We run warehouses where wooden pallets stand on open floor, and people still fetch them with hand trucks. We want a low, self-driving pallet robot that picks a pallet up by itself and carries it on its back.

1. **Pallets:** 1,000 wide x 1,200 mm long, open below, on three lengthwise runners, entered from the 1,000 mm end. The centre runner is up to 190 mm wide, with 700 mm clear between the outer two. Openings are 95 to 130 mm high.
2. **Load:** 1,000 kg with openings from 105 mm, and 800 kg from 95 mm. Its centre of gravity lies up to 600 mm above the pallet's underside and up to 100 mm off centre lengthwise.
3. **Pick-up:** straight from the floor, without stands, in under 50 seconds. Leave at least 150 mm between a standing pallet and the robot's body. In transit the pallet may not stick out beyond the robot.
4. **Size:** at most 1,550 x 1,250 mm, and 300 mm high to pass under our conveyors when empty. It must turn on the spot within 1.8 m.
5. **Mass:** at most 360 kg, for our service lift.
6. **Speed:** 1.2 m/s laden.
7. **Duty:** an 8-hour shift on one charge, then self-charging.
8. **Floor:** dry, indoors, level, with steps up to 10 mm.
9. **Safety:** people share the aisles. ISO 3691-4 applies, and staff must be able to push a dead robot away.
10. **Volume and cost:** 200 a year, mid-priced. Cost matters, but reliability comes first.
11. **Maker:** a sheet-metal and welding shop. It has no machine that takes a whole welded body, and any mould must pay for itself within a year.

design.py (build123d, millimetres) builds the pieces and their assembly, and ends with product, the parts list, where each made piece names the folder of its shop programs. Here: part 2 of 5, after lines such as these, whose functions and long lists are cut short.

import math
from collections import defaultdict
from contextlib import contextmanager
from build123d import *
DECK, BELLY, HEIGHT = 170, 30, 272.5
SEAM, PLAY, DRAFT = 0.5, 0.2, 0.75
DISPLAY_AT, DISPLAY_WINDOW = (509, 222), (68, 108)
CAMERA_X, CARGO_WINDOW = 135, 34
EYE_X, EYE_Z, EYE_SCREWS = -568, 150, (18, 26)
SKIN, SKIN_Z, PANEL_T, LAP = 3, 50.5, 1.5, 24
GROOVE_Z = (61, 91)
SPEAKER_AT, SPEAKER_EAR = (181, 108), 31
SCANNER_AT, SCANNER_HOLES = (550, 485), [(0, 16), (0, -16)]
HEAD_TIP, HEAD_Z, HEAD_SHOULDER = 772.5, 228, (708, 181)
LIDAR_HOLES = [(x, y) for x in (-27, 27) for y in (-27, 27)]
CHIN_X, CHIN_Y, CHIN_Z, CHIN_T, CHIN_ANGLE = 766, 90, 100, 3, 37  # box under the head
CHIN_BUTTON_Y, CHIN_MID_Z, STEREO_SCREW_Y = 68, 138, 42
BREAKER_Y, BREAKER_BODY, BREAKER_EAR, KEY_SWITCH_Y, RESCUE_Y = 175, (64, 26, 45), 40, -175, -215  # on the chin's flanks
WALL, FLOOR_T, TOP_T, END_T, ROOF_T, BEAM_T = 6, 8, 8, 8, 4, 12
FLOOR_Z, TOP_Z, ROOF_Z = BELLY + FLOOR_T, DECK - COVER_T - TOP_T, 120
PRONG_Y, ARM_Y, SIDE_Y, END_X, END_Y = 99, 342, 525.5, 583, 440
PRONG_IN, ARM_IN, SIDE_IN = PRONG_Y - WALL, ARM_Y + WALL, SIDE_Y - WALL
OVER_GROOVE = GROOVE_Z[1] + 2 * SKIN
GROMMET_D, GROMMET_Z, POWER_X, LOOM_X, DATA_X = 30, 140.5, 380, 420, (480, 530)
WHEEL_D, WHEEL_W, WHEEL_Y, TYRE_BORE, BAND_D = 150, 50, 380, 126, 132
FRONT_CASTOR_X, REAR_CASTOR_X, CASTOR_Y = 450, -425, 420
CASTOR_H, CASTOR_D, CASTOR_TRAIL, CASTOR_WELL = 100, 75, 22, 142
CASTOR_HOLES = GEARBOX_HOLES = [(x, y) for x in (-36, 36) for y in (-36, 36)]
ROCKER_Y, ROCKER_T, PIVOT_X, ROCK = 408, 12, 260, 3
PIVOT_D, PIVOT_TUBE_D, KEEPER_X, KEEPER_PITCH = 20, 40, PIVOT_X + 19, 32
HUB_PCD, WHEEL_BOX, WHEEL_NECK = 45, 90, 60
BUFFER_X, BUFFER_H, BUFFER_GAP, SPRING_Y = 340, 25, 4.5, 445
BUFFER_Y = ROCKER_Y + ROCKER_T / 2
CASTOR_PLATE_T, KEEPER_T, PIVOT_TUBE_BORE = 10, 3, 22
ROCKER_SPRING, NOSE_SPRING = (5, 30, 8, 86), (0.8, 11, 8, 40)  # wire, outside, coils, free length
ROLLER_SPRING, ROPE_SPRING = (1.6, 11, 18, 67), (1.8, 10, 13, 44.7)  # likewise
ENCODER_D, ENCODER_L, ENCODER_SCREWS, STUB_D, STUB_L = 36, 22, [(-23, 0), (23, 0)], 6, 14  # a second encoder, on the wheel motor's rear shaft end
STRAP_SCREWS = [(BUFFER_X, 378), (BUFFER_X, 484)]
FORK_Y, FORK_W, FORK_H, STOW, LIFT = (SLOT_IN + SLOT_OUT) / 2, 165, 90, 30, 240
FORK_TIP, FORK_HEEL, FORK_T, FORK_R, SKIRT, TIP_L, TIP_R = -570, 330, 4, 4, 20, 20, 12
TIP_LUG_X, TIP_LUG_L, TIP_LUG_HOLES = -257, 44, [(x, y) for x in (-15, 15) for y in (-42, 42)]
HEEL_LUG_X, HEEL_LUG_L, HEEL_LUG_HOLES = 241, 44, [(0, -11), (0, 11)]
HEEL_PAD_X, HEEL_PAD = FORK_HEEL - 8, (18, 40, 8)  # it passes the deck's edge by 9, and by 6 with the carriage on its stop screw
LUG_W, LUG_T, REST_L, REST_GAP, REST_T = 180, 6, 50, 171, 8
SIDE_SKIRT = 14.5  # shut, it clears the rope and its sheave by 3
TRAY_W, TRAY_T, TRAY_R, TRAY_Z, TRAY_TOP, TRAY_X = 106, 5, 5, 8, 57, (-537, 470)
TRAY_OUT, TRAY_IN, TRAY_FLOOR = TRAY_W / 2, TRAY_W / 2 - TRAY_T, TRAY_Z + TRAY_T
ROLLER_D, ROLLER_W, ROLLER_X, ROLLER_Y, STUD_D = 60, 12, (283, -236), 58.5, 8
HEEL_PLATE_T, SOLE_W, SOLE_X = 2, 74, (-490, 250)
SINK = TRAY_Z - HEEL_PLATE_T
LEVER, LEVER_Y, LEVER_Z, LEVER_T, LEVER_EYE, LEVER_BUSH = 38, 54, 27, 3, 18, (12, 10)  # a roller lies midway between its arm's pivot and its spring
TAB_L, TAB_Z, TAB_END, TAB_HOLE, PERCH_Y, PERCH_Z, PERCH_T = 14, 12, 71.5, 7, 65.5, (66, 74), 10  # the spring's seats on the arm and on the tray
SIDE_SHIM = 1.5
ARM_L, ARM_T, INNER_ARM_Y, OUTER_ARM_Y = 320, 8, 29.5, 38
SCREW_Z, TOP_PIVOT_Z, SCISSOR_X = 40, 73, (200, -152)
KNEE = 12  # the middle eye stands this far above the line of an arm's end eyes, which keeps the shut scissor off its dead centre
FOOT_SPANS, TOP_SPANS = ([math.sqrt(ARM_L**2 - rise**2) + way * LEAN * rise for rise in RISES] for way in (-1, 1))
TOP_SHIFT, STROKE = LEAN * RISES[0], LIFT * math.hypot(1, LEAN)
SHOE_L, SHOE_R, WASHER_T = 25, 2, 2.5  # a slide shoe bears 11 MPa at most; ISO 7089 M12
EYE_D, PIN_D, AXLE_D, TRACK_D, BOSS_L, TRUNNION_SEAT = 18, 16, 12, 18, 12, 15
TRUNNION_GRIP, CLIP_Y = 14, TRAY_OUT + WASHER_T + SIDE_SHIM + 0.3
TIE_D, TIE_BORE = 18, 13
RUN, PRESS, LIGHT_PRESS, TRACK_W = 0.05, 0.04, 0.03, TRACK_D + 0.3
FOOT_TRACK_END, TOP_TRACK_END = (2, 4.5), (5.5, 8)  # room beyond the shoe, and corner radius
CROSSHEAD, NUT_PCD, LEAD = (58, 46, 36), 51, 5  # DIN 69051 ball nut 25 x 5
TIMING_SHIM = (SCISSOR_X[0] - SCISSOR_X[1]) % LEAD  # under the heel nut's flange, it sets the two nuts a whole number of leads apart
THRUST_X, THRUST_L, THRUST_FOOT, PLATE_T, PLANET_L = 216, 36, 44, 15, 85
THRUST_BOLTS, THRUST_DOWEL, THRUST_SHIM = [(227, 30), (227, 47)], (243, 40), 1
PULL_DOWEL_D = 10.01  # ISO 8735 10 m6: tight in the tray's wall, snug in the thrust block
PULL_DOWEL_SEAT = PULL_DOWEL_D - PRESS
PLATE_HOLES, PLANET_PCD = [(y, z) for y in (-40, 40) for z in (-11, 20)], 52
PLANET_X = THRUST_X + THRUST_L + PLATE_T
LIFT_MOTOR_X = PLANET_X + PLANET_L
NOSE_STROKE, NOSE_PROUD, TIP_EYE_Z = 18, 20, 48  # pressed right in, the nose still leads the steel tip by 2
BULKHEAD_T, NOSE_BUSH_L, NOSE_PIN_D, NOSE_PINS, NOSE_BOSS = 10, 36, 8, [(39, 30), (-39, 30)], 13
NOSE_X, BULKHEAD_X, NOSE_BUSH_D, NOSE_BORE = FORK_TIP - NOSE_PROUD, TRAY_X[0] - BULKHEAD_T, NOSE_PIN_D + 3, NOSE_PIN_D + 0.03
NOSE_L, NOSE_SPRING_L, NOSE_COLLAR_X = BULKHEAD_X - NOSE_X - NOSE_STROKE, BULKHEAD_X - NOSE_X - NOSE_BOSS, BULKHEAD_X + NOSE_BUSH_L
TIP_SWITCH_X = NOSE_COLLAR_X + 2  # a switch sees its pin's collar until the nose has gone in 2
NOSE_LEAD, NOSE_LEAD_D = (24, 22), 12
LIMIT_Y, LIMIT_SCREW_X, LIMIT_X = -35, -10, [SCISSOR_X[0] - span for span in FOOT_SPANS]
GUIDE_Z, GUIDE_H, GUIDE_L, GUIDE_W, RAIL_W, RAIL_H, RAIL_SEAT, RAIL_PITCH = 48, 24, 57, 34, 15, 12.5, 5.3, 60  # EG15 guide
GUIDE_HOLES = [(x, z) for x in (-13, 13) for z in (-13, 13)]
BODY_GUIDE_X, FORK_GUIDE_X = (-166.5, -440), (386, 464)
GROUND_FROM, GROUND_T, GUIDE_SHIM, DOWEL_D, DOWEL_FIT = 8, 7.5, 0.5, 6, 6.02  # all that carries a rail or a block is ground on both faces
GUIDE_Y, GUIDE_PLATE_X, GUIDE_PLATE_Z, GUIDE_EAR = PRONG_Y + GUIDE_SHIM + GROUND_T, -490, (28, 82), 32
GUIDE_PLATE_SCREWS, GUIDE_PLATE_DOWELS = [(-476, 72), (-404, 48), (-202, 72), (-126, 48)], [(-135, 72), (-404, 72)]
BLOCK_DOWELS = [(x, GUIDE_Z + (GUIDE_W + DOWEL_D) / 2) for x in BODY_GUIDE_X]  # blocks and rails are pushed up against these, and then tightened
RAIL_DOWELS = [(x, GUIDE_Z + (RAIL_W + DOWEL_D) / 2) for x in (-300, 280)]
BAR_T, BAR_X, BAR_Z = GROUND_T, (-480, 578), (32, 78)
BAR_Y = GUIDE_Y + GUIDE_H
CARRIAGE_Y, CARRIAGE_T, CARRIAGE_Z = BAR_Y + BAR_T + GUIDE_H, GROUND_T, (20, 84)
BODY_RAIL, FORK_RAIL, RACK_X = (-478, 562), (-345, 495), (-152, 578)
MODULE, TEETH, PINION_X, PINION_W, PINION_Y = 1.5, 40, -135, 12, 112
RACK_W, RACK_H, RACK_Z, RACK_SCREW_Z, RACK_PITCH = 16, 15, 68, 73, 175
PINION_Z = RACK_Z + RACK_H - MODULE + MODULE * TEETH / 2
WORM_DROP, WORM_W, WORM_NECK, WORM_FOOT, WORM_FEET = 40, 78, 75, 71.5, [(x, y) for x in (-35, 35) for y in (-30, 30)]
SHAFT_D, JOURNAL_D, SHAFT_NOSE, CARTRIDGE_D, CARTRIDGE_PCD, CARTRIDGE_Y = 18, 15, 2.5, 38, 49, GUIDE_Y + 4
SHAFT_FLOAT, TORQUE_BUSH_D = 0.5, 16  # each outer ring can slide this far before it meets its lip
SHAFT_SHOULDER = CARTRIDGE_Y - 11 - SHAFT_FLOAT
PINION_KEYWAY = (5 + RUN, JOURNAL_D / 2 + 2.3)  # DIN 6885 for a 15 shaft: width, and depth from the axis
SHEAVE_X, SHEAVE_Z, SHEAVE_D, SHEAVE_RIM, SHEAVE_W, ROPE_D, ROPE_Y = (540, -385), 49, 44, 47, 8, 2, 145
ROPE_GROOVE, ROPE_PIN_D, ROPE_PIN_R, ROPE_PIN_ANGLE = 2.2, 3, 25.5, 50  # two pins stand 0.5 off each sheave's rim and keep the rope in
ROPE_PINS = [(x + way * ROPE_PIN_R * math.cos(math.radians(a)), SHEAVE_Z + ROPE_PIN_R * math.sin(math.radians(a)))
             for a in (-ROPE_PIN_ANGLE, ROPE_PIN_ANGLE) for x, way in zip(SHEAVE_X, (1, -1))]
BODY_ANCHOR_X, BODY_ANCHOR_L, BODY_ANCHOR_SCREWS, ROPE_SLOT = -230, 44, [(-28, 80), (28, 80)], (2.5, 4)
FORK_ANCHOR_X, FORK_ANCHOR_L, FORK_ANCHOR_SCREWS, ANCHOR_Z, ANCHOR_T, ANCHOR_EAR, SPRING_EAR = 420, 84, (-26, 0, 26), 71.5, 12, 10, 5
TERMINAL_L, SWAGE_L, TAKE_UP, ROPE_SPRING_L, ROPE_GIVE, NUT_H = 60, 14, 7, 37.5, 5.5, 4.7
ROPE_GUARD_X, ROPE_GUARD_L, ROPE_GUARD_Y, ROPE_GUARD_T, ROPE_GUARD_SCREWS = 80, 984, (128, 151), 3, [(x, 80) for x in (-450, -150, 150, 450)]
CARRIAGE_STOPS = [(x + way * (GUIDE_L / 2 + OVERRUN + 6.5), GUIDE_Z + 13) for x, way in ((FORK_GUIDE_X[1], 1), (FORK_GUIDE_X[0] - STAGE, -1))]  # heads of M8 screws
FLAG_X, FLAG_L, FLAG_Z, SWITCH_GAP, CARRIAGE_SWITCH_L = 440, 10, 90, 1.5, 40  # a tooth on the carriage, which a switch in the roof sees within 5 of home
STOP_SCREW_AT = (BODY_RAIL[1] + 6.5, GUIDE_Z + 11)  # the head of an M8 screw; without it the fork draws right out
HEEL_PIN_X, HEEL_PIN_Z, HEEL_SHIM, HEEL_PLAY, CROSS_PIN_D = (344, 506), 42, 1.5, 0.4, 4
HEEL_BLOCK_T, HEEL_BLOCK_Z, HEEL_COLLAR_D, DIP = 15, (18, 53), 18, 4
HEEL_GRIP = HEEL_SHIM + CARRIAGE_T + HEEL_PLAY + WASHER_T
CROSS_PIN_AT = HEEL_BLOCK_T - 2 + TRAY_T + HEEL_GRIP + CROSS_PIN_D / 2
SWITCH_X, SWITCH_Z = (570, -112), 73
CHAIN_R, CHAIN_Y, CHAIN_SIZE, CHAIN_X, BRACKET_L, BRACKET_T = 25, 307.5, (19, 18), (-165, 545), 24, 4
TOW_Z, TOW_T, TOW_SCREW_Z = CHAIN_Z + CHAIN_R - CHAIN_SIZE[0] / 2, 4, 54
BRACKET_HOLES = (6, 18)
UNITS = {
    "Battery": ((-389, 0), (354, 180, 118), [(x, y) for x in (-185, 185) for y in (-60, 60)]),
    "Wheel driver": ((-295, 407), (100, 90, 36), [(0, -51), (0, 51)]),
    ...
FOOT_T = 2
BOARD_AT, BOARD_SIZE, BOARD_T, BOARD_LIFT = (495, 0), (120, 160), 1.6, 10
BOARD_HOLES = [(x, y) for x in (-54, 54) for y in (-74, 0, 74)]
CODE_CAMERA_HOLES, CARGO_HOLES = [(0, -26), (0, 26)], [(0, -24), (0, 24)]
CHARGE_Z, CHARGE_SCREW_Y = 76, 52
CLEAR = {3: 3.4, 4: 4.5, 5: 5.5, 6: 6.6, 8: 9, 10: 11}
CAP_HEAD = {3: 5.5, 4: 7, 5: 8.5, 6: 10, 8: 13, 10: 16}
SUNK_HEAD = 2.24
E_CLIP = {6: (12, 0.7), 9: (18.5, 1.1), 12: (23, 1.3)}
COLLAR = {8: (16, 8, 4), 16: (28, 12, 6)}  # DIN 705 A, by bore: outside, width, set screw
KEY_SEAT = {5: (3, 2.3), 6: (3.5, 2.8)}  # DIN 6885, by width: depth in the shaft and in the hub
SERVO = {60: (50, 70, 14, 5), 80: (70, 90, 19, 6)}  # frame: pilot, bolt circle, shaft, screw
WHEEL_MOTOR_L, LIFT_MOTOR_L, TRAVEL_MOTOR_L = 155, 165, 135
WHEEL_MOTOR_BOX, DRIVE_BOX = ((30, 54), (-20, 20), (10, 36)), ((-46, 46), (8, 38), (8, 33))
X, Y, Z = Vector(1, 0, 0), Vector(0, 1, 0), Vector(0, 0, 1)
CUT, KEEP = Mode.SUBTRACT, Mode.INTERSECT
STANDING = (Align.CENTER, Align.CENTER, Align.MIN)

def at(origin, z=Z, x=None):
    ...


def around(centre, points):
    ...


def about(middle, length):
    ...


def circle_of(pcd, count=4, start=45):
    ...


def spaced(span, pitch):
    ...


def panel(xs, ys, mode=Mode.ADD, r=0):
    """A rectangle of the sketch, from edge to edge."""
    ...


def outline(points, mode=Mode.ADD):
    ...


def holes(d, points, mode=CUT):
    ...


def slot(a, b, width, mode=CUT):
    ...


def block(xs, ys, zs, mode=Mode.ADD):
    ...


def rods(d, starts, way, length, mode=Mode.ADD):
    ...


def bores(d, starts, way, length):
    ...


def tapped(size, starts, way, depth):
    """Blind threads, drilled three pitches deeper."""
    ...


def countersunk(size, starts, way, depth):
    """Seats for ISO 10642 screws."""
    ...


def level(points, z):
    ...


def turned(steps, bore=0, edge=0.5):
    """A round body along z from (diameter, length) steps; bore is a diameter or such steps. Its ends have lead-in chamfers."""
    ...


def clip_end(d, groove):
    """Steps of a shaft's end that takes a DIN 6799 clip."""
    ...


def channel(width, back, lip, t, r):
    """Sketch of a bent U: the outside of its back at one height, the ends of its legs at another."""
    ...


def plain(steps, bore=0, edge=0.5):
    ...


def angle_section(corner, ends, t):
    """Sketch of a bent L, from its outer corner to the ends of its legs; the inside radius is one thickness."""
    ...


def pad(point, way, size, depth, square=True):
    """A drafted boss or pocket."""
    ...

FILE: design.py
def make_castor_plate():
    with BuildPart() as plate:
        with BuildSketch():
            panel(about(FRONT_CASTOR_X, 98), about(CASTOR_Y, 98), r=12)
            panel((BUFFER_X - 20, FRONT_CASTOR_X), (398, 462), r=4)
            panel((0, 378), about(BUFFER_Y, ROCKER_T + PLAY), CUT)
            holes(8, around((FRONT_CASTOR_X, CASTOR_Y), CASTOR_HOLES))
            holes(10, [(BUFFER_X, SPRING_Y)])
        extrude(amount=CASTOR_PLATE_T)
    return plate.part


def make_pivot_tube():
    return plain([(PIVOT_TUBE_D, SIDE_IN - ARM_IN - 1)], [(23, 20), (PIVOT_TUBE_BORE, SIDE_IN - ARM_IN - 41), (23, 20)])


def make_rocker_pin():
    return plain([(PIVOT_D - RUN, SIDE_Y - ARM_Y), (15, KEEPER_T + PLAY), (PIVOT_D - RUN, 3)], edge=1)


def make_axle_keeper():
    with BuildPart() as keeper:  # after DIN 15058
        with BuildSketch():
            RectangleRounded(22, KEEPER_PITCH + 18, 3)
            holes(CLEAR[5], [(0, z) for z in about(0, KEEPER_PITCH)])
        extrude(amount=KEEPER_T)
    return keeper.part


def make_spring_strap():
    with BuildPart() as strap:
        with BuildSketch():
            panel(about(BUFFER_X, 40), (STRAP_SCREWS[0][1] - 14, STRAP_SCREWS[1][1] + 14), r=6)
            holes(CLEAR[8], STRAP_SCREWS)
            holes(6, [(BUFFER_X, BUFFER_Y)])
            holes(10, [(BUFFER_X, SPRING_Y)])
        extrude(amount=WALL)
    return strap.part


def make_spring_spigot():
    return plain([(10 + LIGHT_PRESS, WALL), (18, 10)])


def coil(wire, outside, length):
    return plain([(outside, length)], outside - 2 * wire, 0)


def make_rocker_spring():
    return coil(*ROCKER_SPRING[:2], CASTOR_H - BELLY)


def make_wheel_hub():
    """From the gearbox's side: a dish that clears its screws, the spigot seat, the web, and the hollow for the wheel bolts."""
    with BuildPart() as hub:
        turned([(TYRE_BORE - 0.1, WHEEL_W), (BAND_D - 3, 3)], [(118, 7), (60 + RUN, 3), (25, 10), (110, 33)], 1)
        bores(CLEAR[6], level(circle_of(HUB_PCD, 6, 0), 10), Z, 10)
    return hub.part


def make_tyre():
    with BuildPart() as tyre:
        turned([(WHEEL_D, WHEEL_W)], BAND_D, 0)
        fillet(tyre.edges().filter_by(GeomType.CIRCLE).group_by(SortBy.RADIUS)[-1], 4)
    return tyre.part


def make_tyre_band():
    return plain([(BAND_D, WHEEL_W)], TYRE_BORE)


def servo_case(frame, length, box):
    """Mounting face at z = 0, body toward +z; box: the housing of its leads."""
    pilot, pcd, shaft, size = SERVO[frame]
    with BuildPart() as case:
        with BuildSketch():
            RectangleRounded(frame, frame, 4)
            holes(CLEAR[size], circle_of(pcd))
        extrude(amount=8)
        with BuildSketch(Plane.XY.offset(8)):
            RectangleRounded(frame, frame, 4)
        extrude(amount=length - 8)
        block(*box)
        with BuildSketch(Plane.XY.offset(8)):
            with Locations(*circle_of(pcd + 2)):
                Rectangle(CAP_HEAD[size] + 3, CAP_HEAD[size] + 3)
            with Locations(*circle_of(pcd + 12)):
                Rectangle(CAP_HEAD[size], CAP_HEAD[size])
        extrude(amount=length, mode=CUT)
        rods(pilot, [(0, 0)], -Z, 3)
        bores(shaft + 2 * RUN, [(0, 0, -3)], Z, length - 17)
        bores(frame / 2 + 1, [(0, 0, 19.9)], Z, length - 89.8)
    return case.part


def servo_shaft(frame, length):
    with BuildPart() as shaft:
        _, _, d, key_width = SERVO[frame]
        rods(d, [(0, 0, -30)], Z, length + 9.9)
        rods(frame / 2, [(0, 0, 20)], Z, length - 90)
        block(about(0, key_width), (0, d / 2 + 2), (-28, -8))
    return shaft.part


def make_wheel_motor():
    with BuildPart() as motor:
        add(servo_case(80, WHEEL_MOTOR_L, WHEEL_MOTOR_BOX))
        bores(STUB_D + 2 * RUN, [(0, 0, WHEEL_MOTOR_L)], -Z, 21)
        bores(3, level(ENCODER_SCREWS, WHEEL_MOTOR_L), -Z, 8)
    return motor.part


def make_wheel_motor_shaft():
    with BuildPart() as shaft:  # its rear end has a flat
        add(servo_shaft(80, WHEEL_MOTOR_L))
        rods(STUB_D, [(0, 0)], Z, WHEEL_MOTOR_L + STUB_L)
        block(about(0, STUB_D), (STUB_D / 2 - 0.5, STUB_D), (WHEEL_MOTOR_L, WHEEL_MOTOR_L + STUB_L), CUT)
    return shaft.part


def make_speed_encoder():
    with BuildPart() as encoder:
        with BuildSketch():
            slot(*ENCODER_SCREWS, 9, Mode.ADD)
            holes(CLEAR[3], ENCODER_SCREWS)
        extrude(amount=FOOT_T)
        rods(ENCODER_D, [(0, 0)], Z, ENCODER_L)
        chamfer(encoder.edges().group_by(Axis.Z)[-1], 1)
        bores(2 * (STUB_D + RUN), [(0, 0)], Z, STUB_L + PLAY)
    return encoder.part


def make_encoder_hub():
    with BuildPart() as hub:
        with BuildSketch():
            Circle(STUB_D)
            holes(STUB_D + 0.02, [(0, 0)])
            panel(about(0, STUB_D), (STUB_D / 2 - 0.5, STUB_D / 2 + 1))
        extrude(amount=STUB_L)
    return hub.part


def input_hub(frame):
    with BuildPart() as hub:
        _, _, d, key_width = SERVO[frame]
        rods(d + 12, [(0, 0, -3.1)], -Z, 31.9)
        bores(d, [(0, 0)], -Z, 30)
        block(about(0, key_width), (0, d / 2 + 2.3), (-30, 0), CUT)
    return hub.part


def motor_seat(frame, place):
    """The register, clamp hub's room and threads that take a servo of that frame."""
    pilot, pcd, shaft, size = SERVO[frame]
    way = -Plane(place).z_dir
    bores(pilot + RUN, [place.position], way, 4)
    bores(shaft + 12 + 2 * RUN, [place.position], way, 35.1)
    bores(size, [(place * Pos(p)).position for p in circle_of(pcd)], way, 11)


def make_wheel_gearbox():
    with BuildPart() as case:
        with BuildSketch():
            RectangleRounded(WHEEL_BOX, WHEEL_BOX, 8)
        extrude(amount=WHEEL_BOX)
        block((-WHEEL_NECK, 0), about(0, 80), about(WHEEL_BOX / 2, 80))
        rods(70, [(0, 0)], -Z, ROCKER_T)
        bores(49.6 + 2 * RUN, [(0, 0, -ROCKER_T)], Z, ROCKER_T + 70.1)
        bores(8, GEARBOX_HOLES, Z, 16)
        motor_seat(80, at((-WHEEL_NECK, 0, WHEEL_BOX / 2), -X))
    return case.part


def make_wheel_flange():
    with BuildPart() as flange:
        rods(49.6, [(0, 0, 70)], -Z, 70 + ROCKER_T + 0.5)
        rods(60, [(0, 0, -ROCKER_T - 0.5)], -Z, 12.5)
        bores(6, level(circle_of(HUB_PCD, 6, 0), -ROCKER_T - 13), Z, 12)
    return flange.part


def make_castor_base():
    with BuildPart() as base:
        with BuildSketch():
            RectangleRounded(92, 92, 10)
            holes(CLEAR[8], CASTOR_HOLES)
        extrude(amount=-5)
        rods(72, [(0, 0, -5)], -Z, 7)
    return base.part


def make_castor_swivel():
    axle = (-CASTOR_TRAIL, CASTOR_D / 2 - CASTOR_H)
    with BuildPart() as swivel:
        rods(76, [(0, 0, -12.05)], -Z, 9)
        with BuildSketch(Plane.XZ):
            outline([(-34, -20), (30, -20), (axle[0] + 14, axle[1] - 6), (axle[0] - 14, axle[1] - 6)])
            holes(32, [axle], Mode.ADD)
        extrude(amount=5, both=True)
        bores(15 + RUN, [(axle[0], -5, axle[1])], Y, 10)
    return swivel.part


def make_castor_wheel():
    return plain([(CASTOR_D, 22.8), (15, 10.4), (CASTOR_D, 22.8)], edge=2)


def make_rocker_buffer():
    return plain([(6, WALL), (20, BUFFER_H)])


# ---------------------------------------------------------------- fork
def track(fixed, spans, z, room, r):
    """The milled slot that a scissor's slide shoe runs in, as long as the lift's stroke asks."""
    panel((fixed - spans[0] - SHOE_L / 2 - room, fixed - spans[1] + SHOE_L / 2 + room), about(z, TRACK_W), r=r)


def make_fork_tray():
    with BuildPart() as tray:
        with BuildSketch(Plane.YZ.offset(TRAY_X[0])):
            channel(TRAY_W, TRAY_Z, TRAY_TOP, TRAY_T, TRAY_R)
        extrude(amount=TRAY_X[1] - TRAY_X[0])
        with BuildSketch(Plane.XZ):
            for x in SCISSOR_X:
                track(x, FOOT_SPANS, SCREW_Z, *FOOT_TRACK_END)
                holes(EYE_D, [(x, SCREW_Z)], Mode.ADD)
            holes(10, [(x + LEVER, LEVER_Z) for x in ROLLER_X], Mode.ADD)
            holes(HEEL_COLLAR_D + SEAM, [(HEEL_PIN_X[0], HEEL_PIN_Z)], Mode.ADD)
            holes(PULL_DOWEL_SEAT, [THRUST_DOWEL], Mode.ADD)
            holes(CLEAR[10], THRUST_BOLTS, Mode.ADD)
        extrude(amount=TRAY_W, both=True, mode=CUT)
        with BuildSketch():
            panel(about(THRUST_X + THRUST_L / 2, THRUST_L + PLAY), about(0, THRUST_FOOT + 1))
            panel((PLANET_X - 2, TRAY_X[1] + 10), about(0, 61), r=3)
            holes(3, [(x + LIMIT_SCREW_X, LIMIT_Y) for x in LIMIT_X] + [(TIP_SWITCH_X - LIMIT_SCREW_X, y) for y, _ in NOSE_PINS], Mode.ADD)
        extrude(amount=TRAY_FLOOR, mode=CUT)
    return tray.part


def make_fork_top():
    with BuildPart() as top:
        with BuildSketch(Plane.YZ.offset(FORK_TIP + TIP_L)):
            channel(FORK_W, FORK_H, FORK_H - SIDE_SKIRT, FORK_T, FORK_R)
        extrude(amount=FORK_HEEL - FORK_TIP - TIP_L)
        for x, length, screws in ((TIP_LUG_X, TIP_LUG_L, TIP_LUG_HOLES), (HEEL_LUG_X, HEEL_LUG_L, HEEL_LUG_HOLES)):
            for side in (1, -1):
                block(about(x, length + 1), (side * (FORK_W / 2 - FORK_R - FORK_T), side * FORK_W), (0, FORK_H), CUT)
            countersunk(5, level(around((x, 0), screws), FORK_H), -Z, FORK_T)
        countersunk(5, level(around((HEEL_PAD_X, 0), HEEL_LUG_HOLES), FORK_H), -Z, FORK_T)
        for x in [fixed + TOP_SHIFT - span for fixed in SCISSOR_X for span in (0, TOP_SPANS[0])]:  # ways in for the top axles
            block(about(x, AXLE_D + 2), (0, FORK_W), (0, TOP_PIVOT_Z + AXLE_D / 2 + 0.3), CUT)
    return top.part


def tip_plan(length=TIP_L):
    with BuildSketch() as shape:
        panel((0, length), about(0, FORK_W))
        fillet(shape.vertices().group_by(Axis.X)[0], TIP_R)
    return shape.sketch


def make_fork_tip():
    with BuildPart() as tip:
        extrude(tip_plan(), SKIRT)
        fillet(tip.edges().group_by(Axis.Z)[-1].sort_by(Axis.X)[:-1], FORK_R + FORK_T)
    return tip.part


def make_top_rail():
    with BuildPart() as rail:
        with BuildSketch():
            panel((TRAY_X[0], FORK_HEEL - 20), (TRAY_TOP, FORK_H - FORK_T))
            for x, length in ((TIP_LUG_X, TIP_LUG_L), (HEEL_LUG_X, HEEL_LUG_L)):
                panel(about(x, length + 1), (FORK_H - FORK_T - LUG_T - PLAY, FORK_H), CUT)
        extrude(amount=TRAY_T)
        with BuildSketch():
            for x in SCISSOR_X:
                track(x + TOP_SHIFT, TOP_SPANS, TOP_PIVOT_Z, *TOP_TRACK_END)
                holes(TRACK_D, [(x + TOP_SHIFT, TOP_PIVOT_Z)], Mode.ADD)
        extrude(amount=TRAY_T, mode=CUT)
    return rail.part


def lug_bar(length, screws):
    with BuildPart() as bar:
        with BuildSketch():
            RectangleRounded(length, LUG_W, 3)
            holes(5, screws)
        extrude(amount=LUG_T)
    return bar.part


def make_tip_lug():
    return lug_bar(TIP_LUG_L, TIP_LUG_HOLES)


def make_heel_lug():
    return lug_bar(HEEL_LUG_L, HEEL_LUG_HOLES)


def make_heel_pad():
    with BuildPart() as plate:  # stiffens the top's edge at the heel
        with BuildSketch():
            RectangleRounded(*HEEL_PAD[:2], 3)
            holes(5, HEEL_LUG_HOLES)
        extrude(amount=HEEL_PAD[2])
    return plate.part


def make_scissor_arm():
    middle = ARM_L / 2
    with BuildPart() as arm:  # deepest at its knee; beyond that its back dips under the tip lug
        with BuildSketch():
            outline([(0, -15), (middle, -18), (ARM_L, -11), (ARM_L, 11), (middle + 40, 15), (middle + 8, KNEE + 15.5), (middle - 10, KNEE + 16.5), (0, 15)])
            holes(30, [(0, 0)], Mode.ADD)
            holes(22, [(ARM_L, 0)], Mode.ADD)
            holes(EYE_D, [(0, 0), (middle, KNEE)])
            holes(AXLE_D, [(ARM_L, 0)])
        extrude(amount=ARM_T)
    return arm.part


def make_inner_tie():
    return plain([(TIE_D, 2 * INNER_ARM_Y)], TIE_BORE, 0)


def make_outer_tie():
    return plain([(TIE_D, 2 * OUTER_ARM_Y)], TIE_BORE, 0)


def make_middle_pin():
    return plain([(PIN_D - RUN, 2 * (OUTER_ARM_Y + ARM_T) - 1)], edge=1)  # through all four arms, clear above the screw; 160 MPa of bending at most


def make_foot_pin():
    with BuildPart() as pin:
        turned([(EYE_D + PRESS, BOSS_L + TRAY_OUT - OUTER_ARM_Y - ARM_T - PLAY), (PIN_D - RUN, ARM_T + 0.2)])  # pressed in to a feeler gauge on the arm
        tapped(8, [(0, 0)], Z, 9)  # for a puller
    return pin.part


def make_foot_boss():
    with BuildPart() as boss:
        with BuildSketch():
            slot((-20, 0), (0, 0), 30, Mode.ADD)
            holes(EYE_D, [(0, 0)])
        extrude(amount=BOSS_L)
    return boss.part


def make_trunnion():
    steps = [(TRUNNION_SEAT + PRESS, TRUNNION_GRIP), (PIN_D - RUN, ARM_T + 0.7), (TRACK_D - PLAY, ARM_T + 0.6),
             (AXLE_D - RUN, CLIP_Y - TRAY_IN + SIDE_SHIM + PLAY), *clip_end(AXLE_D - RUN, 9)]
    with BuildPart() as pin:
        turned(steps)
        tapped(6, [(0, 0, sum(length for _, length in steps))], -Z, 10)  # for a puller
    return pin.part


def make_top_axle():
    end = clip_end(AXLE_D - RUN, 9)
    return plain([*end[::-1], (AXLE_D - RUN, 2 * CLIP_Y), *end])


def make_pivot_bush():
    return plain([(24, WASHER_T), (TRACK_D - RUN, TRAY_T + PLAY)], AXLE_D, 0.3)


def make_slide_shoe():
    with BuildPart() as shoe:  # greased
        with BuildSketch():
            RectangleRounded(SHOE_L, TRACK_D, SHOE_R)
            holes(AXLE_D, [(0, 0)])
        extrude(amount=TRAY_T)
    return shoe.part


def roller_arm(side):
    """It swings on a stud ahead of its roller; behind the roller, a tab bent outward carries the spring."""
    tail, root = about(-LEVER, TAB_L), TAB_Z + 2 * LEVER_T
    axle, pivot = (0, ROLLER_D / 2), (LEVER, LEVER_Z)
    with BuildPart() as arm:
        with BuildSketch(Plane.XZ.offset(-LEVER_Y)):
            outline([(tail[0], root), (LEVER, root), (LEVER, LEVER_Z + LEVER_EYE / 2), (0, axle[1] + 11), (tail[0], axle[1])])
            holes(LEVER_EYE, [pivot], Mode.ADD)
            panel((tail[1], tail[1] + 2 * LEVER_T), (0, root + LEVER_T), CUT, 1)  # bend relief
            holes(STUD_D, [axle])
            holes(LEVER_BUSH[0], [pivot])
        extrude(amount=-LEVER_T)
        with BuildSketch(Plane.YZ.offset(tail[0])) as tab:
            angle_section((LEVER_Y, TAB_Z), (TAB_END, root), LEVER_T)
        extrude(tab.sketch, TAB_L)
        bores(TAB_HOLE, [(0.7 - LEVER, PERCH_Y, TAB_Z)], Z, LEVER_T)  # it is centred on the screw at half swing
        if side < 0:
            mirror(about=Plane.XZ, mode=Mode.REPLACE)
    return arm.part


def make_left_roller_arm():
    return roller_arm(1)


def make_right_roller_arm():
    return roller_arm(-1)


def make_arm_stud():
    return plain([(10 - RUN, TRAY_T - 1), (14, LEVER_Y - TRAY_OUT - 0.1), (STUD_D - RUN, LEVER_BUSH[1] + PLAY), *clip_end(STUD_D - RUN, 6)], edge=0.3)


def make_roller_axle():
    return plain([(STUD_D - RUN, LEVER_T - 0.5), (12, ROLLER_Y - LEVER_Y - LEVER_T), (STUD_D - 0.02, ROLLER_W - 3), *clip_end(STUD_D - 0.02, 6)], edge=0.3)


def make_spring_perch():
    inside, outside, (under, top) = TRAY_OUT + 1.5, PERCH_Y - 6, PERCH_Z
    with BuildPart() as perch:  # it rises clear of the top's rail
        with BuildSketch():
            outline([(TRAY_OUT, 46), (outside, 46), (outside, under), (PERCH_Y + 5.5, under), (PERCH_Y + 5.5, top), (inside, top), (inside, TRAY_TOP), (TRAY_OUT, TRAY_TOP - 1.5)])
        extrude(amount=PERCH_T)
        bores(5, [(PERCH_Y, under, PERCH_T / 2)], Y, top - under)
    return perch.part


def make_roller_spring():
    return coil(*ROLLER_SPRING[:2], PERCH_Z[0] - TAB_Z - LEVER_T)


def make_heel_pin():
    with BuildPart() as pin:
        turned([(10 - RUN, HEEL_BLOCK_T - 2), (HEEL_COLLAR_D, TRAY_T), (AXLE_D - RUN, HEEL_GRIP + CROSS_PIN_D + 3)])
        bores(CROSS_PIN_D, [(AXLE_D / 2, 0, CROSS_PIN_AT)], -X, AXLE_D)
    return pin.part


def make_heel_block():
    with BuildPart() as bar:  # welded along the tray's wall, it takes a side load at the tip to both heel pins
        with BuildSketch():
            panel((LIFT_MOTOR_X - 22, HEEL_PIN_X[1] + 12), HEEL_BLOCK_Z, r=3)
            panel((LIFT_MOTOR_X + DRIVE_BOX[2][0] - 4, LIFT_MOTOR_X + DRIVE_BOX[2][1] + 4), (SCREW_Z + DRIVE_BOX[1][0] - 1, FORK_H), CUT, 4)  # under the servo's sockets
            holes(10, [(x, HEEL_PIN_Z) for x in HEEL_PIN_X])
        extrude(amount=HEEL_BLOCK_T)
    return bar.part


def tray_skid(xs):
    with BuildPart() as plate:
        with BuildSketch():
            panel(xs, about(0, SOLE_W), r=3)
        extrude(amount=HEEL_PLATE_T)
    return plate.part


def make_heel_plate():  # ties the tray's two walls together under the motor
    return tray_skid((PLANET_X - 12, TRAY_X[1]))


def make_sole():  # the laden fork stands on it, under all four feet of the scissors
    return tray_skid(SOLE_X)


def make_switch_pad():
    with BuildPart() as plate:  # brings a lift switch to 1.6 under the scissor's foot
        with BuildSketch():
            panel((-16, 8), about(0, 10), r=1)
            holes(CLEAR[3], [(LIMIT_SCREW_X, 0)])
        extrude(amount=KEEPER_T)
    return plate.part


def make_fork_roller():
    return plain([(ROLLER_D, ROLLER_W)], [(12 + RUN, ROLLER_W - 3.5), (22, 3.5)], 1)


def make_crosshead():
    width, height, length = CROSSHEAD
    with BuildPart() as head:  # the nut's flange bears on z = 0
        with BuildSketch():
            RectangleRounded(width, height, 3)
            holes(27, [(0, 0)])
        extrude(amount=length)
        bores(40 + RUN, [(0, 0)], Z, 6.5)
        bores(TRUNNION_SEAT, [(-width / 2, 0, length / 2)], X, width)
        tapped(6, circle_of(NUT_PCD), Z, 13)
    return head.part


def make_timing_shim():
    """One half; both slide in from the sides once the nut's screws are out. They are ground to the gap, 0.75 to 3.25, that is measured with
    both scissors shut and the nut on its nearest half turn. Within 0.02, the two scissors then differ by 0.1 in height."""
    with BuildPart() as shim:
        with BuildSketch():
            panel((SEAM, 31), about(0, 48), r=1)
            holes(66, [(0, 0)], KEEP)
            holes(40 + PLAY, [(0, 0)])
            holes(CLEAR[6], circle_of(NUT_PCD))
        extrude(amount=TIMING_SHIM)
    return shim.part


def make_thrust_block():
    side = TRAY_IN - THRUST_SHIM
    with BuildPart() as housing:  # the screw's axis is z; its foot keys into the tray's floor
        with BuildSketch() as shape:
            panel((-side, side), (-18, 32))
            panel(about(0, THRUST_FOOT), (TRAY_Z - SCREW_Z, 0))
            fillet([v for v in shape.vertices() if abs(v.X) < side - 1 and abs(v.Y + 18) < 1], 7)
            holes(42, [(0, 0)])
        extrude(amount=THRUST_L)
        bores(52, [(0, 0, THRUST_L)], -Z, 28)  # H7 seat of the thrust bearing
        tapped(6, level(PLATE_HOLES, THRUST_L), -Z, 12)
        for way in (1, -1):
            tapped(10, [(way * side, z - SCREW_Z, x - THRUST_X) for x, z in THRUST_BOLTS], -way * X, 12.5)
            bores(10, [(way * side, THRUST_DOWEL[1] - SCREW_Z, THRUST_DOWEL[0] - THRUST_X)], -way * X, 15)
    return housing.part


def make_thrust_shim():
    with BuildPart() as shim:  # picked from 0 to 2 to fill the gap that the folded tray leaves
        with BuildSketch():
            panel((THRUST_X, THRUST_X + THRUST_L), (SCREW_Z - 19, TRAY_TOP), r=2)
            holes(CLEAR[10], [*THRUST_BOLTS, THRUST_DOWEL])
        extrude(amount=THRUST_SHIM)
    return shim.part


def make_gearbox_plate():
    with BuildPart() as plate:  # it also keeps the thrust bearing in
        with BuildSketch() as shape:
            edge = [(28, -26), (36, -18), (47, -18), (47, 32)]
            outline(edge + [(-x, y) for x, y in edge[::-1]])
            fillet([v for v in shape.vertices() if round(abs(v.X)) == edge[1][0]], 7)
            holes(40 + RUN, [(0, 0)])
            holes(CLEAR[6], PLATE_HOLES)
            holes(CLEAR[5], circle_of(PLANET_PCD))
        extrude(amount=PLATE_T)
        bores(9.5, circle_of(PLANET_PCD), Z, 7)
    return plate.part


def keyway(width, length, place):
    """A DIN 6885 seat under the place's plane."""
    with BuildSketch(Plane(place)) as seat:
        SlotOverall(length, width)
    extrude(seat.sketch, -KEY_SEAT[width][0], mode=CUT)


def make_ball_screw():
    length = THRUST_X + 8 - TRAY_X[0] - 2
    with BuildPart() as screw:
        turned([(25, length), (20, 40), (14, 28)])
        keyway(5, 25, at((0, 7, length + 54), Y, Z))
    return screw.part


def make_ball_nut():
    with BuildPart() as nut:
        with BuildSketch():
            Circle(31)
            Rectangle(64, 48, mode=KEEP)
            holes(CLEAR[6], circle_of(NUT_PCD) + circle_of(NUT_PCD, 2, 0))
        extrude(amount=-10)
        rods(40, [(0, 0, 6)], -Z, 51)
        bores(25 + RUN, [(0, 0, 6)], -Z, 51)
    return nut.part


def make_lift_gearbox():
    with BuildPart() as case:
        rods(60, [(0, 0)], Z, PLANET_L - 25)
        with BuildSketch(Plane.XY.offset(PLANET_L)):
            RectangleRounded(60, 60, 4)
        extrude(amount=-25)
        rods(40, [(0, 0)], -Z, 3)
        bores(25 + 2 * RUN, [(0, 0, -3)], Z, PLANET_L)
        bores(47, [(0, 0, 29.9)], Z, 16.2)
        bores(5, circle_of(PLANET_PCD), Z, 10)
        motor_seat(60, at((0, 0, PLANET_L)))
    return case.part


def keyed_sleeve(d, length, shaft, key, depth):
    with BuildPart() as sleeve:
        rods(d, [(0, 0)], Z, length)
        bores(shaft + 0.02, [(0, 0)], Z, depth)
        block(about(0, key), (0, shaft / 2 + KEY_SEAT[key][1]), (0, depth), CUT)
    return sleeve.part


def make_lift_gearbox_output():
    with BuildPart() as carrier:
        add(keyed_sleeve(25, PLANET_L - 33.1, 14, 5, 30))
        rods(46, [(0, 0, 32)], Z, 16)
    return carrier.part


def make_bulkhead():
    with BuildPart() as plate:
        with BuildSketch():
            panel(about(0, TRAY_W), (TRAY_Z, FORK_H - SKIRT - 4), r=6)
            holes(NOSE_BUSH_D, NOSE_PINS)
            holes(NOSE_LEAD_D, [NOSE_LEAD])
        extrude(amount=BULKHEAD_T)
    return plate.part

def make_fork_nose():
    heights, front = (TRAY_Z, FORK_H - SKIRT - 1), SKIN + 1

    def body(side, face):
        with BuildPart() as solid:
            with BuildSketch(Plane.YZ.offset(NOSE_L)):
                panel(about(0, FORK_W - 2 * side), (heights[0] + side, heights[1] - side))
            extrude(amount=face - NOSE_L, taper=DRAFT)
            fillet(solid.edges().group_by(Axis.X)[0].filter_by(Axis.Z), TIP_R - side)
        return solid.part

    with BuildPart() as nose:
        add(body(0, 0))
        add(body(SKIN, front), mode=CUT)
        add([pad((front, *pin), X, NOSE_PIN_D + 6, NOSE_BOSS - front, False) for pin in NOSE_PINS])
        add([pad((NOSE_BOSS, *pin), -X, NOSE_PIN_D + 0.3, NOSE_BOSS - SKIN, False) for pin in NOSE_PINS], mode=CUT)
        with BuildSketch(Plane.YZ.offset(front)):
            panel(about(0, 30), about(TIP_EYE_Z, 14))
        extrude(amount=-front, taper=DRAFT, mode=CUT)
    return nose.part


def make_nose_pin():
    length = NOSE_COLLAR_X + COLLAR[NOSE_PIN_D][1] + 1 - NOSE_X - SKIN
    return plain([(NOSE_PIN_D - RUN, 3), (NOSE_PIN_D - 1, 1.5), (NOSE_PIN_D - RUN, length - 4.5)])  # a groove keys the glue


def make_nose_bush():
    return plain([(NOSE_BUSH_D + LIGHT_PRESS, BULKHEAD_T), (NOSE_BUSH_D + 3, NOSE_BUSH_L - BULKHEAD_T)], NOSE_BORE, 0.3)  # greased


def make_nose_spring():
    return coil(*NOSE_SPRING[:2], NOSE_SPRING_L)


# ---------------------------------------------------------------- fork slides
def guide_plate(side):
    """One ground plate carries a slide's two blocks and its pinion's bearing, so the welded wall has no say in their line or in the mesh."""
    (low, high), (back, front) = GUIDE_PLATE_Z, about(PINION_X, 2 * GUIDE_EAR)
    block_screws = [p for x in BODY_GUIDE_X for p in around((x, GUIDE_Z), GUIDE_HOLES)]
    with BuildPart() as plate:
        with BuildSketch() as shape:
            outline([(GUIDE_PLATE_X, low), (front, low), (front, PINION_Z + GUIDE_EAR), (back, PINION_Z + GUIDE_EAR), (back, high), (GUIDE_PLATE_X, high)])
            fillet(shape.vertices(), 5)
            panel(about(BODY_ANCHOR_X, 52), (0, BELLY + 1), CUT, 2)
            holes(CARTRIDGE_D, [(PINION_X, PINION_Z)])  # H7
            holes(4, around((PINION_X, PINION_Z), circle_of(CARTRIDGE_PCD, 3, 90)))
            holes(CLEAR[4], block_screws)
            holes(CLEAR[6], GUIDE_PLATE_SCREWS)
            holes(DOWEL_D, GUIDE_PLATE_DOWELS + BLOCK_DOWELS)
            holes(10, [(SWITCH_X[1], SWITCH_Z)])
        extrude(amount=GROUND_T)
        bores(8, level(block_screws, GROUND_T), -Z, 4.2)
        if side < 0:
            mirror(about=Plane.XY.offset(GROUND_T / 2), mode=Mode.REPLACE)
    return plate.part


def make_left_guide_plate():
    return guide_plate(1)


def make_right_guide_plate():
    return guide_plate(-1)


def make_slide_bar():
    with BuildPart() as bar:
        with BuildSketch():
            panel(BAR_X, BAR_Z, r=3)
            for x, z in ROPE_PINS[:2]:
                panel(about(x, 16), (z - 4.5, GUIDE_Z), r=3)
            holes(ROPE_PIN_D, ROPE_PINS)
            holes(4, [(x, GUIDE_Z) for rail in (BODY_RAIL, FORK_RAIL) for x in spaced(rail, RAIL_PITCH)])
            holes(4, [(x, RACK_SCREW_Z) for x in spaced(RACK_X, RACK_PITCH)])
            holes(10, [(x, SHEAVE_Z) for x in SHEAVE_X])
            holes(8, [STOP_SCREW_AT, *CARRIAGE_STOPS])
            holes(DOWEL_D, RAIL_DOWELS)
        extrude(amount=BAR_T)
    return bar.part


def guide_rail(span):
    screws = [(x - sum(span) / 2, 0, RAIL_H) for x in spaced(span, RAIL_PITCH)]
    with BuildPart() as rail:
        with BuildSketch(Plane.YZ):
            panel(about(0, RAIL_W), (0, RAIL_H))
            for side in (1, -1):
                panel(about(side * RAIL_W / 2, 4), (6, 9), CUT)
        extrude(amount=(span[1] - span[0]) / 2, both=True)
        bores(CLEAR[4], screws, -Z, RAIL_H)
        bores(7.5, screws, -Z, RAIL_SEAT)
    return rail.part


def make_guide_block():
    with BuildPart() as runner:  # z = 0 is the rail's underside
        with BuildSketch(Plane.YZ):
            panel(about(0, GUIDE_W), (4.5, GUIDE_H))
            panel(about(0, RAIL_W + 2 * RUN), (0, RAIL_H + RUN), CUT)
            for side in (1, -1):
                panel(about(side * RAIL_W / 2, 4 - 2 * RUN), (6 + RUN, 9 - RUN))
        extrude(amount=GUIDE_L / 2, both=True)
        bores(4, level(GUIDE_HOLES, GUIDE_H), -Z, 6)
    return runner.part


def make_rack():
    length, pitch, lean = RACK_X[1] - RACK_X[0], math.pi * MODULE, math.tan(math.radians(20))
    gap = [(pitch / 4 + 0.05 + lean * h, RACK_H - MODULE + h) for h in (MODULE, -1.25 * MODULE)]
    screws = [(x - sum(RACK_X) / 2, -RACK_W / 2, RACK_SCREW_Z - RACK_Z) for x in spaced(RACK_X, RACK_PITCH)]
    with BuildPart() as rack:
        with BuildSketch(Plane.XZ):
            count = int(length / 2 / pitch)
            flanks = [(k * pitch + x, z) for k in range(count, -count - 1, -1) for x, z in gap + [(-x, z) for x, z in gap[::-1]]]
            outline([(-length / 2, RACK_H), (-length / 2, 0), (length / 2, 0), (length / 2, RACK_H), *flanks])
        extrude(amount=RACK_W / 2, both=True)
        countersunk(4, screws, Y, RACK_W)
    return rack.part


def make_pinion():
    pitch_r = MODULE * TEETH / 2
    base = pitch_r * math.cos(math.radians(20))

    def flank(tooth, side):
        involute = lambda r: math.tan(math.acos(min(base / r, 1))) - math.acos(min(base / r, 1))
        radii = (pitch_r - 1.25 * MODULE, pitch_r - 0.2 * MODULE, pitch_r + MODULE)
        angles = [2 * math.pi * tooth / TEETH + side * ((math.pi * MODULE / 4 - 0.05) / pitch_r + involute(pitch_r) - involute(r)) for r in radii]
        return [(r * math.cos(a), r * math.sin(a)) for r, a in zip(radii, angles)]

    with BuildPart() as pinion:
        with BuildSketch():
            with BuildLine():
                for tooth in range(TEETH):
                    rising, falling = flank(tooth, -1), flank(tooth, 1)
                    ThreePointArc(*rising)
                    Line(rising[-1], falling[-1])
                    ThreePointArc(*falling[::-1])
                    Line(falling[0], flank(tooth + 1, -1)[0])
            make_face()
            holes(JOURNAL_D + 0.02, [(0, 0)])
            panel((0, PINION_KEYWAY[1]), about(0, PINION_KEYWAY[0]), CUT)
        extrude(amount=PINION_W)
    return pinion.part


def make_cross_shaft():
    end = [(JOURNAL_D + 0.01, PINION_Y + PINION_W - SHAFT_SHOULDER), (12, E_CLIP[12][1] + 0.05), (JOURNAL_D - RUN, SHAFT_NOSE)]
    half = SHAFT_SHOULDER + sum(length for _, length in end)
    with BuildPart() as shaft:
        turned([*end[::-1], (SHAFT_D, 2 * SHAFT_SHOULDER), *end])
        keyway(6, 50, at((SHAFT_D / 2, 0, half), X, Z))
        for side in (1, -1):
            keyway(5, 15, at((JOURNAL_D / 2 + 0.01, 0, half + side * (PINION_Y + PINION_W / 2 - 1)), X, Z))
    return shaft.part


def make_worm_gearbox():
    with BuildPart() as case:
        with BuildSketch(Plane.XZ):
            panel(about(0, 100), (-WORM_FOOT, 50), r=8)
        extrude(amount=WORM_W / 2 - 2, both=True)
        block((0, WORM_NECK), about(0, 60), about(-WORM_DROP, 60))
        bores(30 + 2 * RUN, [(0, -WORM_W / 2, 0)], Y, WORM_W)
        bores(61, [(0, -8.1, 0)], Y, 16.2)
        bores(19, [(WORM_NECK, 0, -WORM_DROP)], -X, WORM_NECK + 21)
        motor_seat(60, at((WORM_NECK, 0, -WORM_DROP), X))
        bores(6, level(WORM_FEET, -WORM_FOOT), Z, 16)
    return case.part


def make_worm_wheel():
    with BuildPart() as wheel:
        rods(60, [(0, 0, WORM_W / 2 - 8)], Z, 16)
        bores(30, [(0, 0)], Z, WORM_W)
        add(keyed_sleeve(30, WORM_W, SHAFT_D, 6, WORM_W))
    return wheel.part


def make_worm():
    with BuildPart() as worm:
        add(input_hub(60))
        rods(18, [(0, 0, -35)], -Z, WORM_NECK - 15)
    return worm.part


def make_pinion_spacer():
    return plain([(20, PINION_Y - SHAFT_SHOULDER - 9)], JOURNAL_D + PLAY, 0.3)


def make_bearing_cartridge():
    with BuildPart() as housing:
        turned([(60, 4), (CARTRIDGE_D - RUN, 7)], [(27, 2), (32 + 0.02, 9)])  # H7 sliding seat of a 6002
        countersunk(4, circle_of(CARTRIDGE_PCD, 3, 0), Z, 4)
    return housing.part


def carriage(side):
    with BuildPart() as plate:
        with BuildSketch():
            panel((HEEL_PIN_X[0] - 12, CHAIN_X[1]), CARRIAGE_Z, r=4)
            panel(about(FLAG_X, FLAG_L), (GUIDE_Z, FLAG_Z), r=1)
            for x in HEEL_PIN_X:
                slot((x, HEEL_PIN_Z - SINK - DIP), (x, HEEL_PIN_Z + STOW), AXLE_D + PLAY)
            holes(4, [(CHAIN_X[1] - x, TOW_SCREW_Z) for x in BRACKET_HOLES])
        extrude(amount=CARRIAGE_T)
        screws = [p for x in FORK_GUIDE_X for p in around((x, GUIDE_Z), GUIDE_HOLES)] + [(FORK_ANCHOR_X + x, ANCHOR_Z) for x in FORK_ANCHOR_SCREWS]
        countersunk(4, screws, Z, CARRIAGE_T)
        if side < 0:
            mirror(about=Plane.XY.offset(CARRIAGE_T / 2), mode=Mode.REPLACE)
    return plate.part


def make_left_carriage():
    return carriage(1)


def make_right_carriage():
    return carriage(-1)


def sheave_blank():
    return plain([(SHEAVE_RIM, SHEAVE_W)], [(19, 1), (22 - 0.01, 7)], 0.3)  # seat of a 608


def make_sheave():
    with BuildPart() as sheave:
        add(sheave_blank())
        with BuildSketch(Plane.XZ):  # a round groove, a tenth wider than the rope
            slot(((SHEAVE_D - ROPE_D + ROPE_GROOVE) / 2, SHEAVE_W / 2), (SHEAVE_RIM, SHEAVE_W / 2), ROPE_GROOVE, Mode.ADD)
        revolve(axis=Axis.Z, mode=CUT)
    return sheave.part


def make_sheave_pin():
    return plain([(10 + LIGHT_PRESS, BAR_T - 0.5), (12, ROPE_Y - 3 - BAR_Y - BAR_T), (8, 7), *clip_end(8 - RUN, 6)], edge=0.3)


def make_body_anchor():
    with BuildPart() as plate:  # the finished ropes go into its slot from below, and the rope guard shuts them in
        with BuildSketch():
            panel(about(0, BODY_ANCHOR_L), (68, ROPE_Y + 5), r=2)
            panel(about(0, 78), (68, 92), r=4)
            panel(about(0, 20), (ROPE_Y - 4, ROPE_Y + 10), CUT, 2)  # room for the ropes' two swaged stops
            holes(CLEAR[6], BODY_ANCHOR_SCREWS)
        extrude(amount=WALL)
        block(about(0, BODY_ANCHOR_L), about(ROPE_Y, ROPE_SLOT[0]), (0, ROPE_SLOT[1]), CUT)
    return plate.part


def make_fork_anchor():
    reach = CARRIAGE_Y - ROPE_Y
    with BuildPart() as anchor:  # y = 0 lies on the carriage; each ear takes one rope's stud
        with BuildSketch():
            panel(about(0, FORK_ANCHOR_L), (0, reach + 5.5), r=1)
            panel((SPRING_EAR - FORK_ANCHOR_L / 2, FORK_ANCHOR_L / 2 - ANCHOR_EAR), (ANCHOR_EAR, 2 * reach), CUT, 2)
        extrude(amount=ANCHOR_T)
        bores(CLEAR[5], [(-FORK_ANCHOR_L / 2, reach, ANCHOR_T / 2)], X, FORK_ANCHOR_L)
        bores(4, [(x, 0, ANCHOR_T / 2) for x in FORK_ANCHOR_SCREWS], Y, ANCHOR_EAR)
    return anchor.part


def make_rope_spring():
    return coil(*ROPE_SPRING[:2], ROPE_SPRING_L)


def make_rope_guard():
    with BuildPart() as guard:  # it lies under the ropes' lower run and both sheaves
        with BuildSketch():
            panel(about(0, ROPE_GUARD_L), ROPE_GUARD_Y, r=4)
            for x, y in ROPE_GUARD_SCREWS:
                panel(about(x, 30), (y - 10, ROPE_GUARD_Y[1]), r=4)
        extrude(amount=ROPE_GUARD_T)
        countersunk(4, ROPE_GUARD_SCREWS, Z, ROPE_GUARD_T)
    return guard.part


def make_energy_chain():
    (thick, wide), run = CHAIN_SIZE, CHAIN_X[0] - CHAIN_X[1]
    with BuildPart() as chain:  # the bend's middle is the origin
        with BuildLine(Plane.XZ) as path:
            Line((run, -CHAIN_R), (0, -CHAIN_R))
            ThreePointArc((0, -CHAIN_R), (CHAIN_R, 0), (0, CHAIN_R))
        with BuildSketch(Plane((run, 0, -CHAIN_R), Y, X)):
            Rectangle(wide, thick)
            Rectangle(wide - 7, thick - 4, mode=CUT)
        sweep(path=path.wire())
        add(Pos(run, 0, -CHAIN_R - thick / 2) * make_chain_bracket())
    return chain.part


def make_chain_bracket():
    with BuildPart() as bracket:
        block((-BRACKET_L, 0), about(0, 14), (0, BRACKET_T))
        countersunk(4, [(-x, 0, BRACKET_T) for x in BRACKET_HOLES], -Z, BRACKET_T)
    return bracket.part


def make_tow_arm():
    face = CARRIAGE_Y + CARRIAGE_T
    with BuildPart() as arm:  # from the carriage across the slot, ahead of the lift motor, to the chain's moving end
        with BuildSketch(Plane.YZ) as section:
            angle_section((face, TOW_Z), (CHAIN_Y + 8, TOW_SCREW_Z - 9), TOW_T)
        extrude(section.sketch, BRACKET_L / 2, both=True)
        bores(CLEAR[4], [(x - BRACKET_L / 2, face, TOW_SCREW_Z) for x in BRACKET_HOLES], Y, TOW_T)
        bores(4, [(x - BRACKET_L / 2, CHAIN_Y, TOW_Z) for x in BRACKET_HOLES], -Z, TOW_T)
    return arm.part


# ---------------------------------------------------------------- electrics
def make_motion_board():
    with BuildPart() as board:
        with BuildSketch():
            Rectangle(*BOARD_SIZE)
            holes(3.2, BOARD_HOLES)
        extrude(amount=BOARD_T)
    return board.part


def cased(name):
    _, (length, width, height), screws = UNITS[name]
    size = 6 if name == "Battery" else 4
    with BuildPart() as unit:
        with BuildSketch():
            RectangleRounded(max(length, 2 * screws[-1][0] + 12), max(width, 2 * screws[-1][1] + 12), 5)
            holes(CLEAR[size], screws)
        extrude(amount=FOOT_T)
        with BuildSketch():
            RectangleRounded(length, width, 5)
        extrude(amount=height)
        if name == "Display":
            block(*[about(0, side - 1) for side in DISPLAY_WINDOW], (height, height + 3))
        if name == "Battery":  # two sunk handles in its lid
            for x in about(0, length - 110):
                block(about(x, 76), about(0, 100), (height - 30, height), CUT)
                block(about(x, 18), about(0, 100), (height - 8, height))
    return unit.part


def make_breaker():
    length, width, depth = BREAKER_BODY
    with BuildPart() as breaker:  # its rocker lies between two guards, which take a padlock
        with BuildSketch():
            RectangleRounded(2 * BREAKER_EAR + 12, width + 8, 3)
            holes(CLEAR[4], [(end * BREAKER_EAR, 0) for end in (1, -1)])
        extrude(amount=FOOT_T)
        block(about(0, length), about(0, width), (-depth, 0))
        block(about(0, 32), about(0, 14), (FOOT_T, 6))
        for y in about(0, 20):
            block(about(0, 40), about(y, 3), (FOOT_T, 12))
        bores(4, [(10, -width / 2, 8.5)], Y, width)
    return breaker.part


def make_corner_scanner():
    with BuildPart() as scanner:  # it hangs head down
        with BuildSketch():
            RectangleRounded(50, 50, 10)
        extrude(amount=OVER_GROOVE - TOP_Z)
        with Locations((0, 0, GROOVE_Z[0] - TOP_Z)):
            Cone(19, 23, OVER_GROOVE - GROOVE_Z[0], align=STANDING)
        bores(4, SCANNER_HOLES, -Z, 8)
    return scanner.part


def make_lidar():
    with BuildPart() as lidar:
        with BuildSketch():
            RectangleRounded(68, 68, 8)
        extrude(amount=46)
        rods(64, [(0, 0)], Z, HEAD_Z - DECK + 4)
        with Locations((0, 0, HEAD_Z - DECK + 4)):
            Cone(32, 27, 31, align=STANDING)
        bores(4, LIDAR_HOLES, Z, 8)
    return lidar.part


def make_code_camera():
    with BuildPart() as camera:
        with BuildSketch():
            RectangleRounded(50, 64, 6)
        extrude(amount=62)
        bores(34, [(0, 0)], Z, 30)  # lens and ring light
        bores(4, CODE_CAMERA_HOLES, Z, 10)
    return camera.part


def make_cargo_sensor():
    with BuildPart() as sensor:
        block(about(0, 40), about(0, 60), (-22, 0))
        block(about(0, CARGO_WINDOW - 4), about(0, CARGO_WINDOW - 4), (0, TOP_T))
        bores(4, CARGO_HOLES, -Z, 8)
    return sensor.part


def make_stereo_camera():
    with BuildPart() as camera:
        block(about(0, 96), about(0, 26), (-22, 0))
        with BuildSketch():
            slot((-26, 0), (26, 0), 17, Mode.ADD)
        extrude(amount=CHIN_T)
        bores(10, [(-25, 0, CHIN_T), (25, 0, CHIN_T)], -Z, 1)
        bores(4, [(side * STEREO_SCREW_Y, 0) for side in (1, -1)], -Z, 8)
    return camera.part


def make_charge_plate():
    with BuildPart() as plate:
        with BuildSketch():
            RectangleRounded(124, 36, 4)
            holes(CLEAR[5], [(side * CHARGE_SCREW_Y, 0) for side in (1, -1)])
        extrude(amount=9)
        for side in (1, -1):
            block((side * 6, side * 42), (-12, 12), (9, 14))
        block((-18, 18), (-8, 8), (-END_T - 2, 0))
    return plate.part


def make_speaker():
    with BuildPart() as speaker:
        with BuildSketch():
            slot((-SPEAKER_EAR, 0), (SPEAKER_EAR, 0), 12, Mode.ADD)
            holes(CLEAR[4], [(-SPEAKER_EAR, 0), (SPEAKER_EAR, 0)])
        extrude(amount=FOOT_T)
        turned([(50, 8), (30, 14)])
    return speaker.part


def make_slot_eye():
    with BuildPart() as eye:
        block((-13, 13), (-8, 8), (0, 20))
        block((0, 30), (-5, 5), (0, 3))
        bores(CLEAR[3], [(x, 0) for x in EYE_SCREWS], Z, 3)
    return eye.part


def make_tip_eye():
    with BuildPart() as eye:
        block((1, SKIN + 1), about(0, 29.6), about(0, 13.6))
        block((SKIN + 1, 16), about(0, 34), about(0, 18))
    return eye.part


def make_limit_switch():
    with BuildPart() as switch:
        block((-15, 8), (-4, 4), (0, 3.4))
        block((-6, 8), (-4, 4), (0, 7.4))
        bores(CLEAR[3], [(LIMIT_SCREW_X, 0)], Z, 3.4)
    return switch.part


def button(cap):
    with BuildPart() as piece:
        turned(cap, edge=1)
        rods(22, [(0, 0)], -Z, 32)
    return piece.part


def make_stop_button():
    return button([(30, 6), (20, 6), (34, 10)])


def make_push_button():
    return button([(27, 2), (19, 2)])


def make_key_switch():
    return button([(28, 3), (20, 6)])


def make_rescue_socket():
    with BuildPart() as socket:
        rods(10, [(0, 0)], Z, 2)
        rods(8, [(0, 0)], -Z, 8)
        rods(6.5, [(0, 0)], -Z, 13)
        bores(5.7, [(0, 0, 2)], -Z, 9)
    return socket.part


def make_torque_bush():
    return plain([(10, 2), (TORQUE_BUSH_D, FLOOR_T), (10, 2)], 6.2, 0.3)


def make_slide_buffer():
    with BuildPart() as buffer:
        rods(8, [(0, 0)], -Z, 5)
    return buffer.part


def make_tie_mount():
    with BuildPart() as mount:
        block(about(0, 12), about(0, 12), (0, 4))
        block(about(0, 4), about(0, 12), (1.2, 2.8), CUT)
    return mount.part


def grommet(wall):
    return plain([(GROMMET_D + 5, 2), (GROMMET_D, wall), (GROMMET_D + 5, 2)], GROMMET_D - 4)


# ---------------------------------------------------------------- standard parts
def screw(standard, size, length):
    with BuildPart() as piece:
        r, tip = size / 2, min(0.12 * size, 0.6)
        head = {"ISO4762": [(r, 0), (CAP_HEAD[size] / 2, 0), (CAP_HEAD[size] / 2, size)],
                "ISO7380": [(r, 0), (0.95 * size if size < 6 else 0.875 * size, 0), (0.85 * size, 0.22 * size), (0.4 * size, 0.55 * size)],
                "ISO10642": [(r, -0.62 * size), (SUNK_HEAD * r, 0)]}[standard]
        with BuildSketch(Plane.XZ):
            outline([(0, -length), (r - tip, -length), (r, tip - length), *head, (0, head[-1][1])])
        revolve(axis=Axis.Z)
        with BuildSketch(Plane.XY.offset(head[-1][1])):
            RegularPolygon((0.4 if standard == "ISO4762" else 0.31) * size, 6, major_radius=False)
        extrude(amount=-0.44 * size, mode=CUT)
    return piece.part


def set_screw(size):
    with BuildPart() as piece:
        rods(size, [(0, 0)], -Z, size)
        chamfer(piece.edges().group_by(Axis.Z)[0], 0.1 * size)
        with BuildSketch():
            RegularPolygon(size / 4, 6, major_radius=False)
        extrude(amount=-0.39 * size, mode=CUT)
    return piece.part


def collar(bore):
    outside, width, size = COLLAR[bore]
    with BuildPart() as piece:
        turned([(outside, width)], bore, 0.3)
        bores(size, [(0, 0, width / 2)], X, outside)
    return piece.part


def pull_dowel():
    with BuildPart() as piece:
        turned([(PULL_DOWEL_D, 20)], edge=1)
        tapped(6, [(0, 0, 20)], -Z, 10)
    return piece.part


def nut(size, flats, height):
    with BuildPart() as piece:
        with BuildSketch():
            RegularPolygon(flats / 2, 6, major_radius=False)
            holes(size, [(0, 0)])
        extrude(amount=height)
    return piece.part


def insert(size, length):
    with BuildPart() as piece:
        rods(size + 1, [(0, 0)], -Z, length)
        bores(size, [(0, 0)], -Z, length)
    return piece.part


def e_clip(groove):
    outside, thick = E_CLIP[groove]
    with BuildPart() as clip:
        with BuildSketch():
            Circle(outside / 2)
            holes(groove, [(0, 0)])
            panel((0, outside), about(0, 0.85 * groove), CUT)
        extrude(amount=thick)
    return clip.part


def key(width, length, form="A"):
    with BuildPart() as piece:
        with BuildSketch():
            SlotOverall(length, width) if form == "A" else Rectangle(length, width)
        extrude(amount=width)
    return piece.part


# ---------------------------------------------------------------- parts list
PIECES = {}
S235, S355, C45, CRMO, DC01, ALU = "mild steel S235", "structural steel S355", "steel C45", "alloy steel 42CrMo4", "steel DC01", "aluminium 6061-T6"
FRAME_PAINT, DECK_PAINT, BLUE, PALE, BLACK, ZINC, BLACKED = "#333335 paint", "#525254 paint", "#2440dc paint", "#c4c4c4 paint", "black plastic", "zinc steel", "blackened steel"


def made(material, finish, *names):
    for name in names:
        PIECES[name] = {"folder": name.lower().replace(" ", "_"), "material": material, "finish": finish}
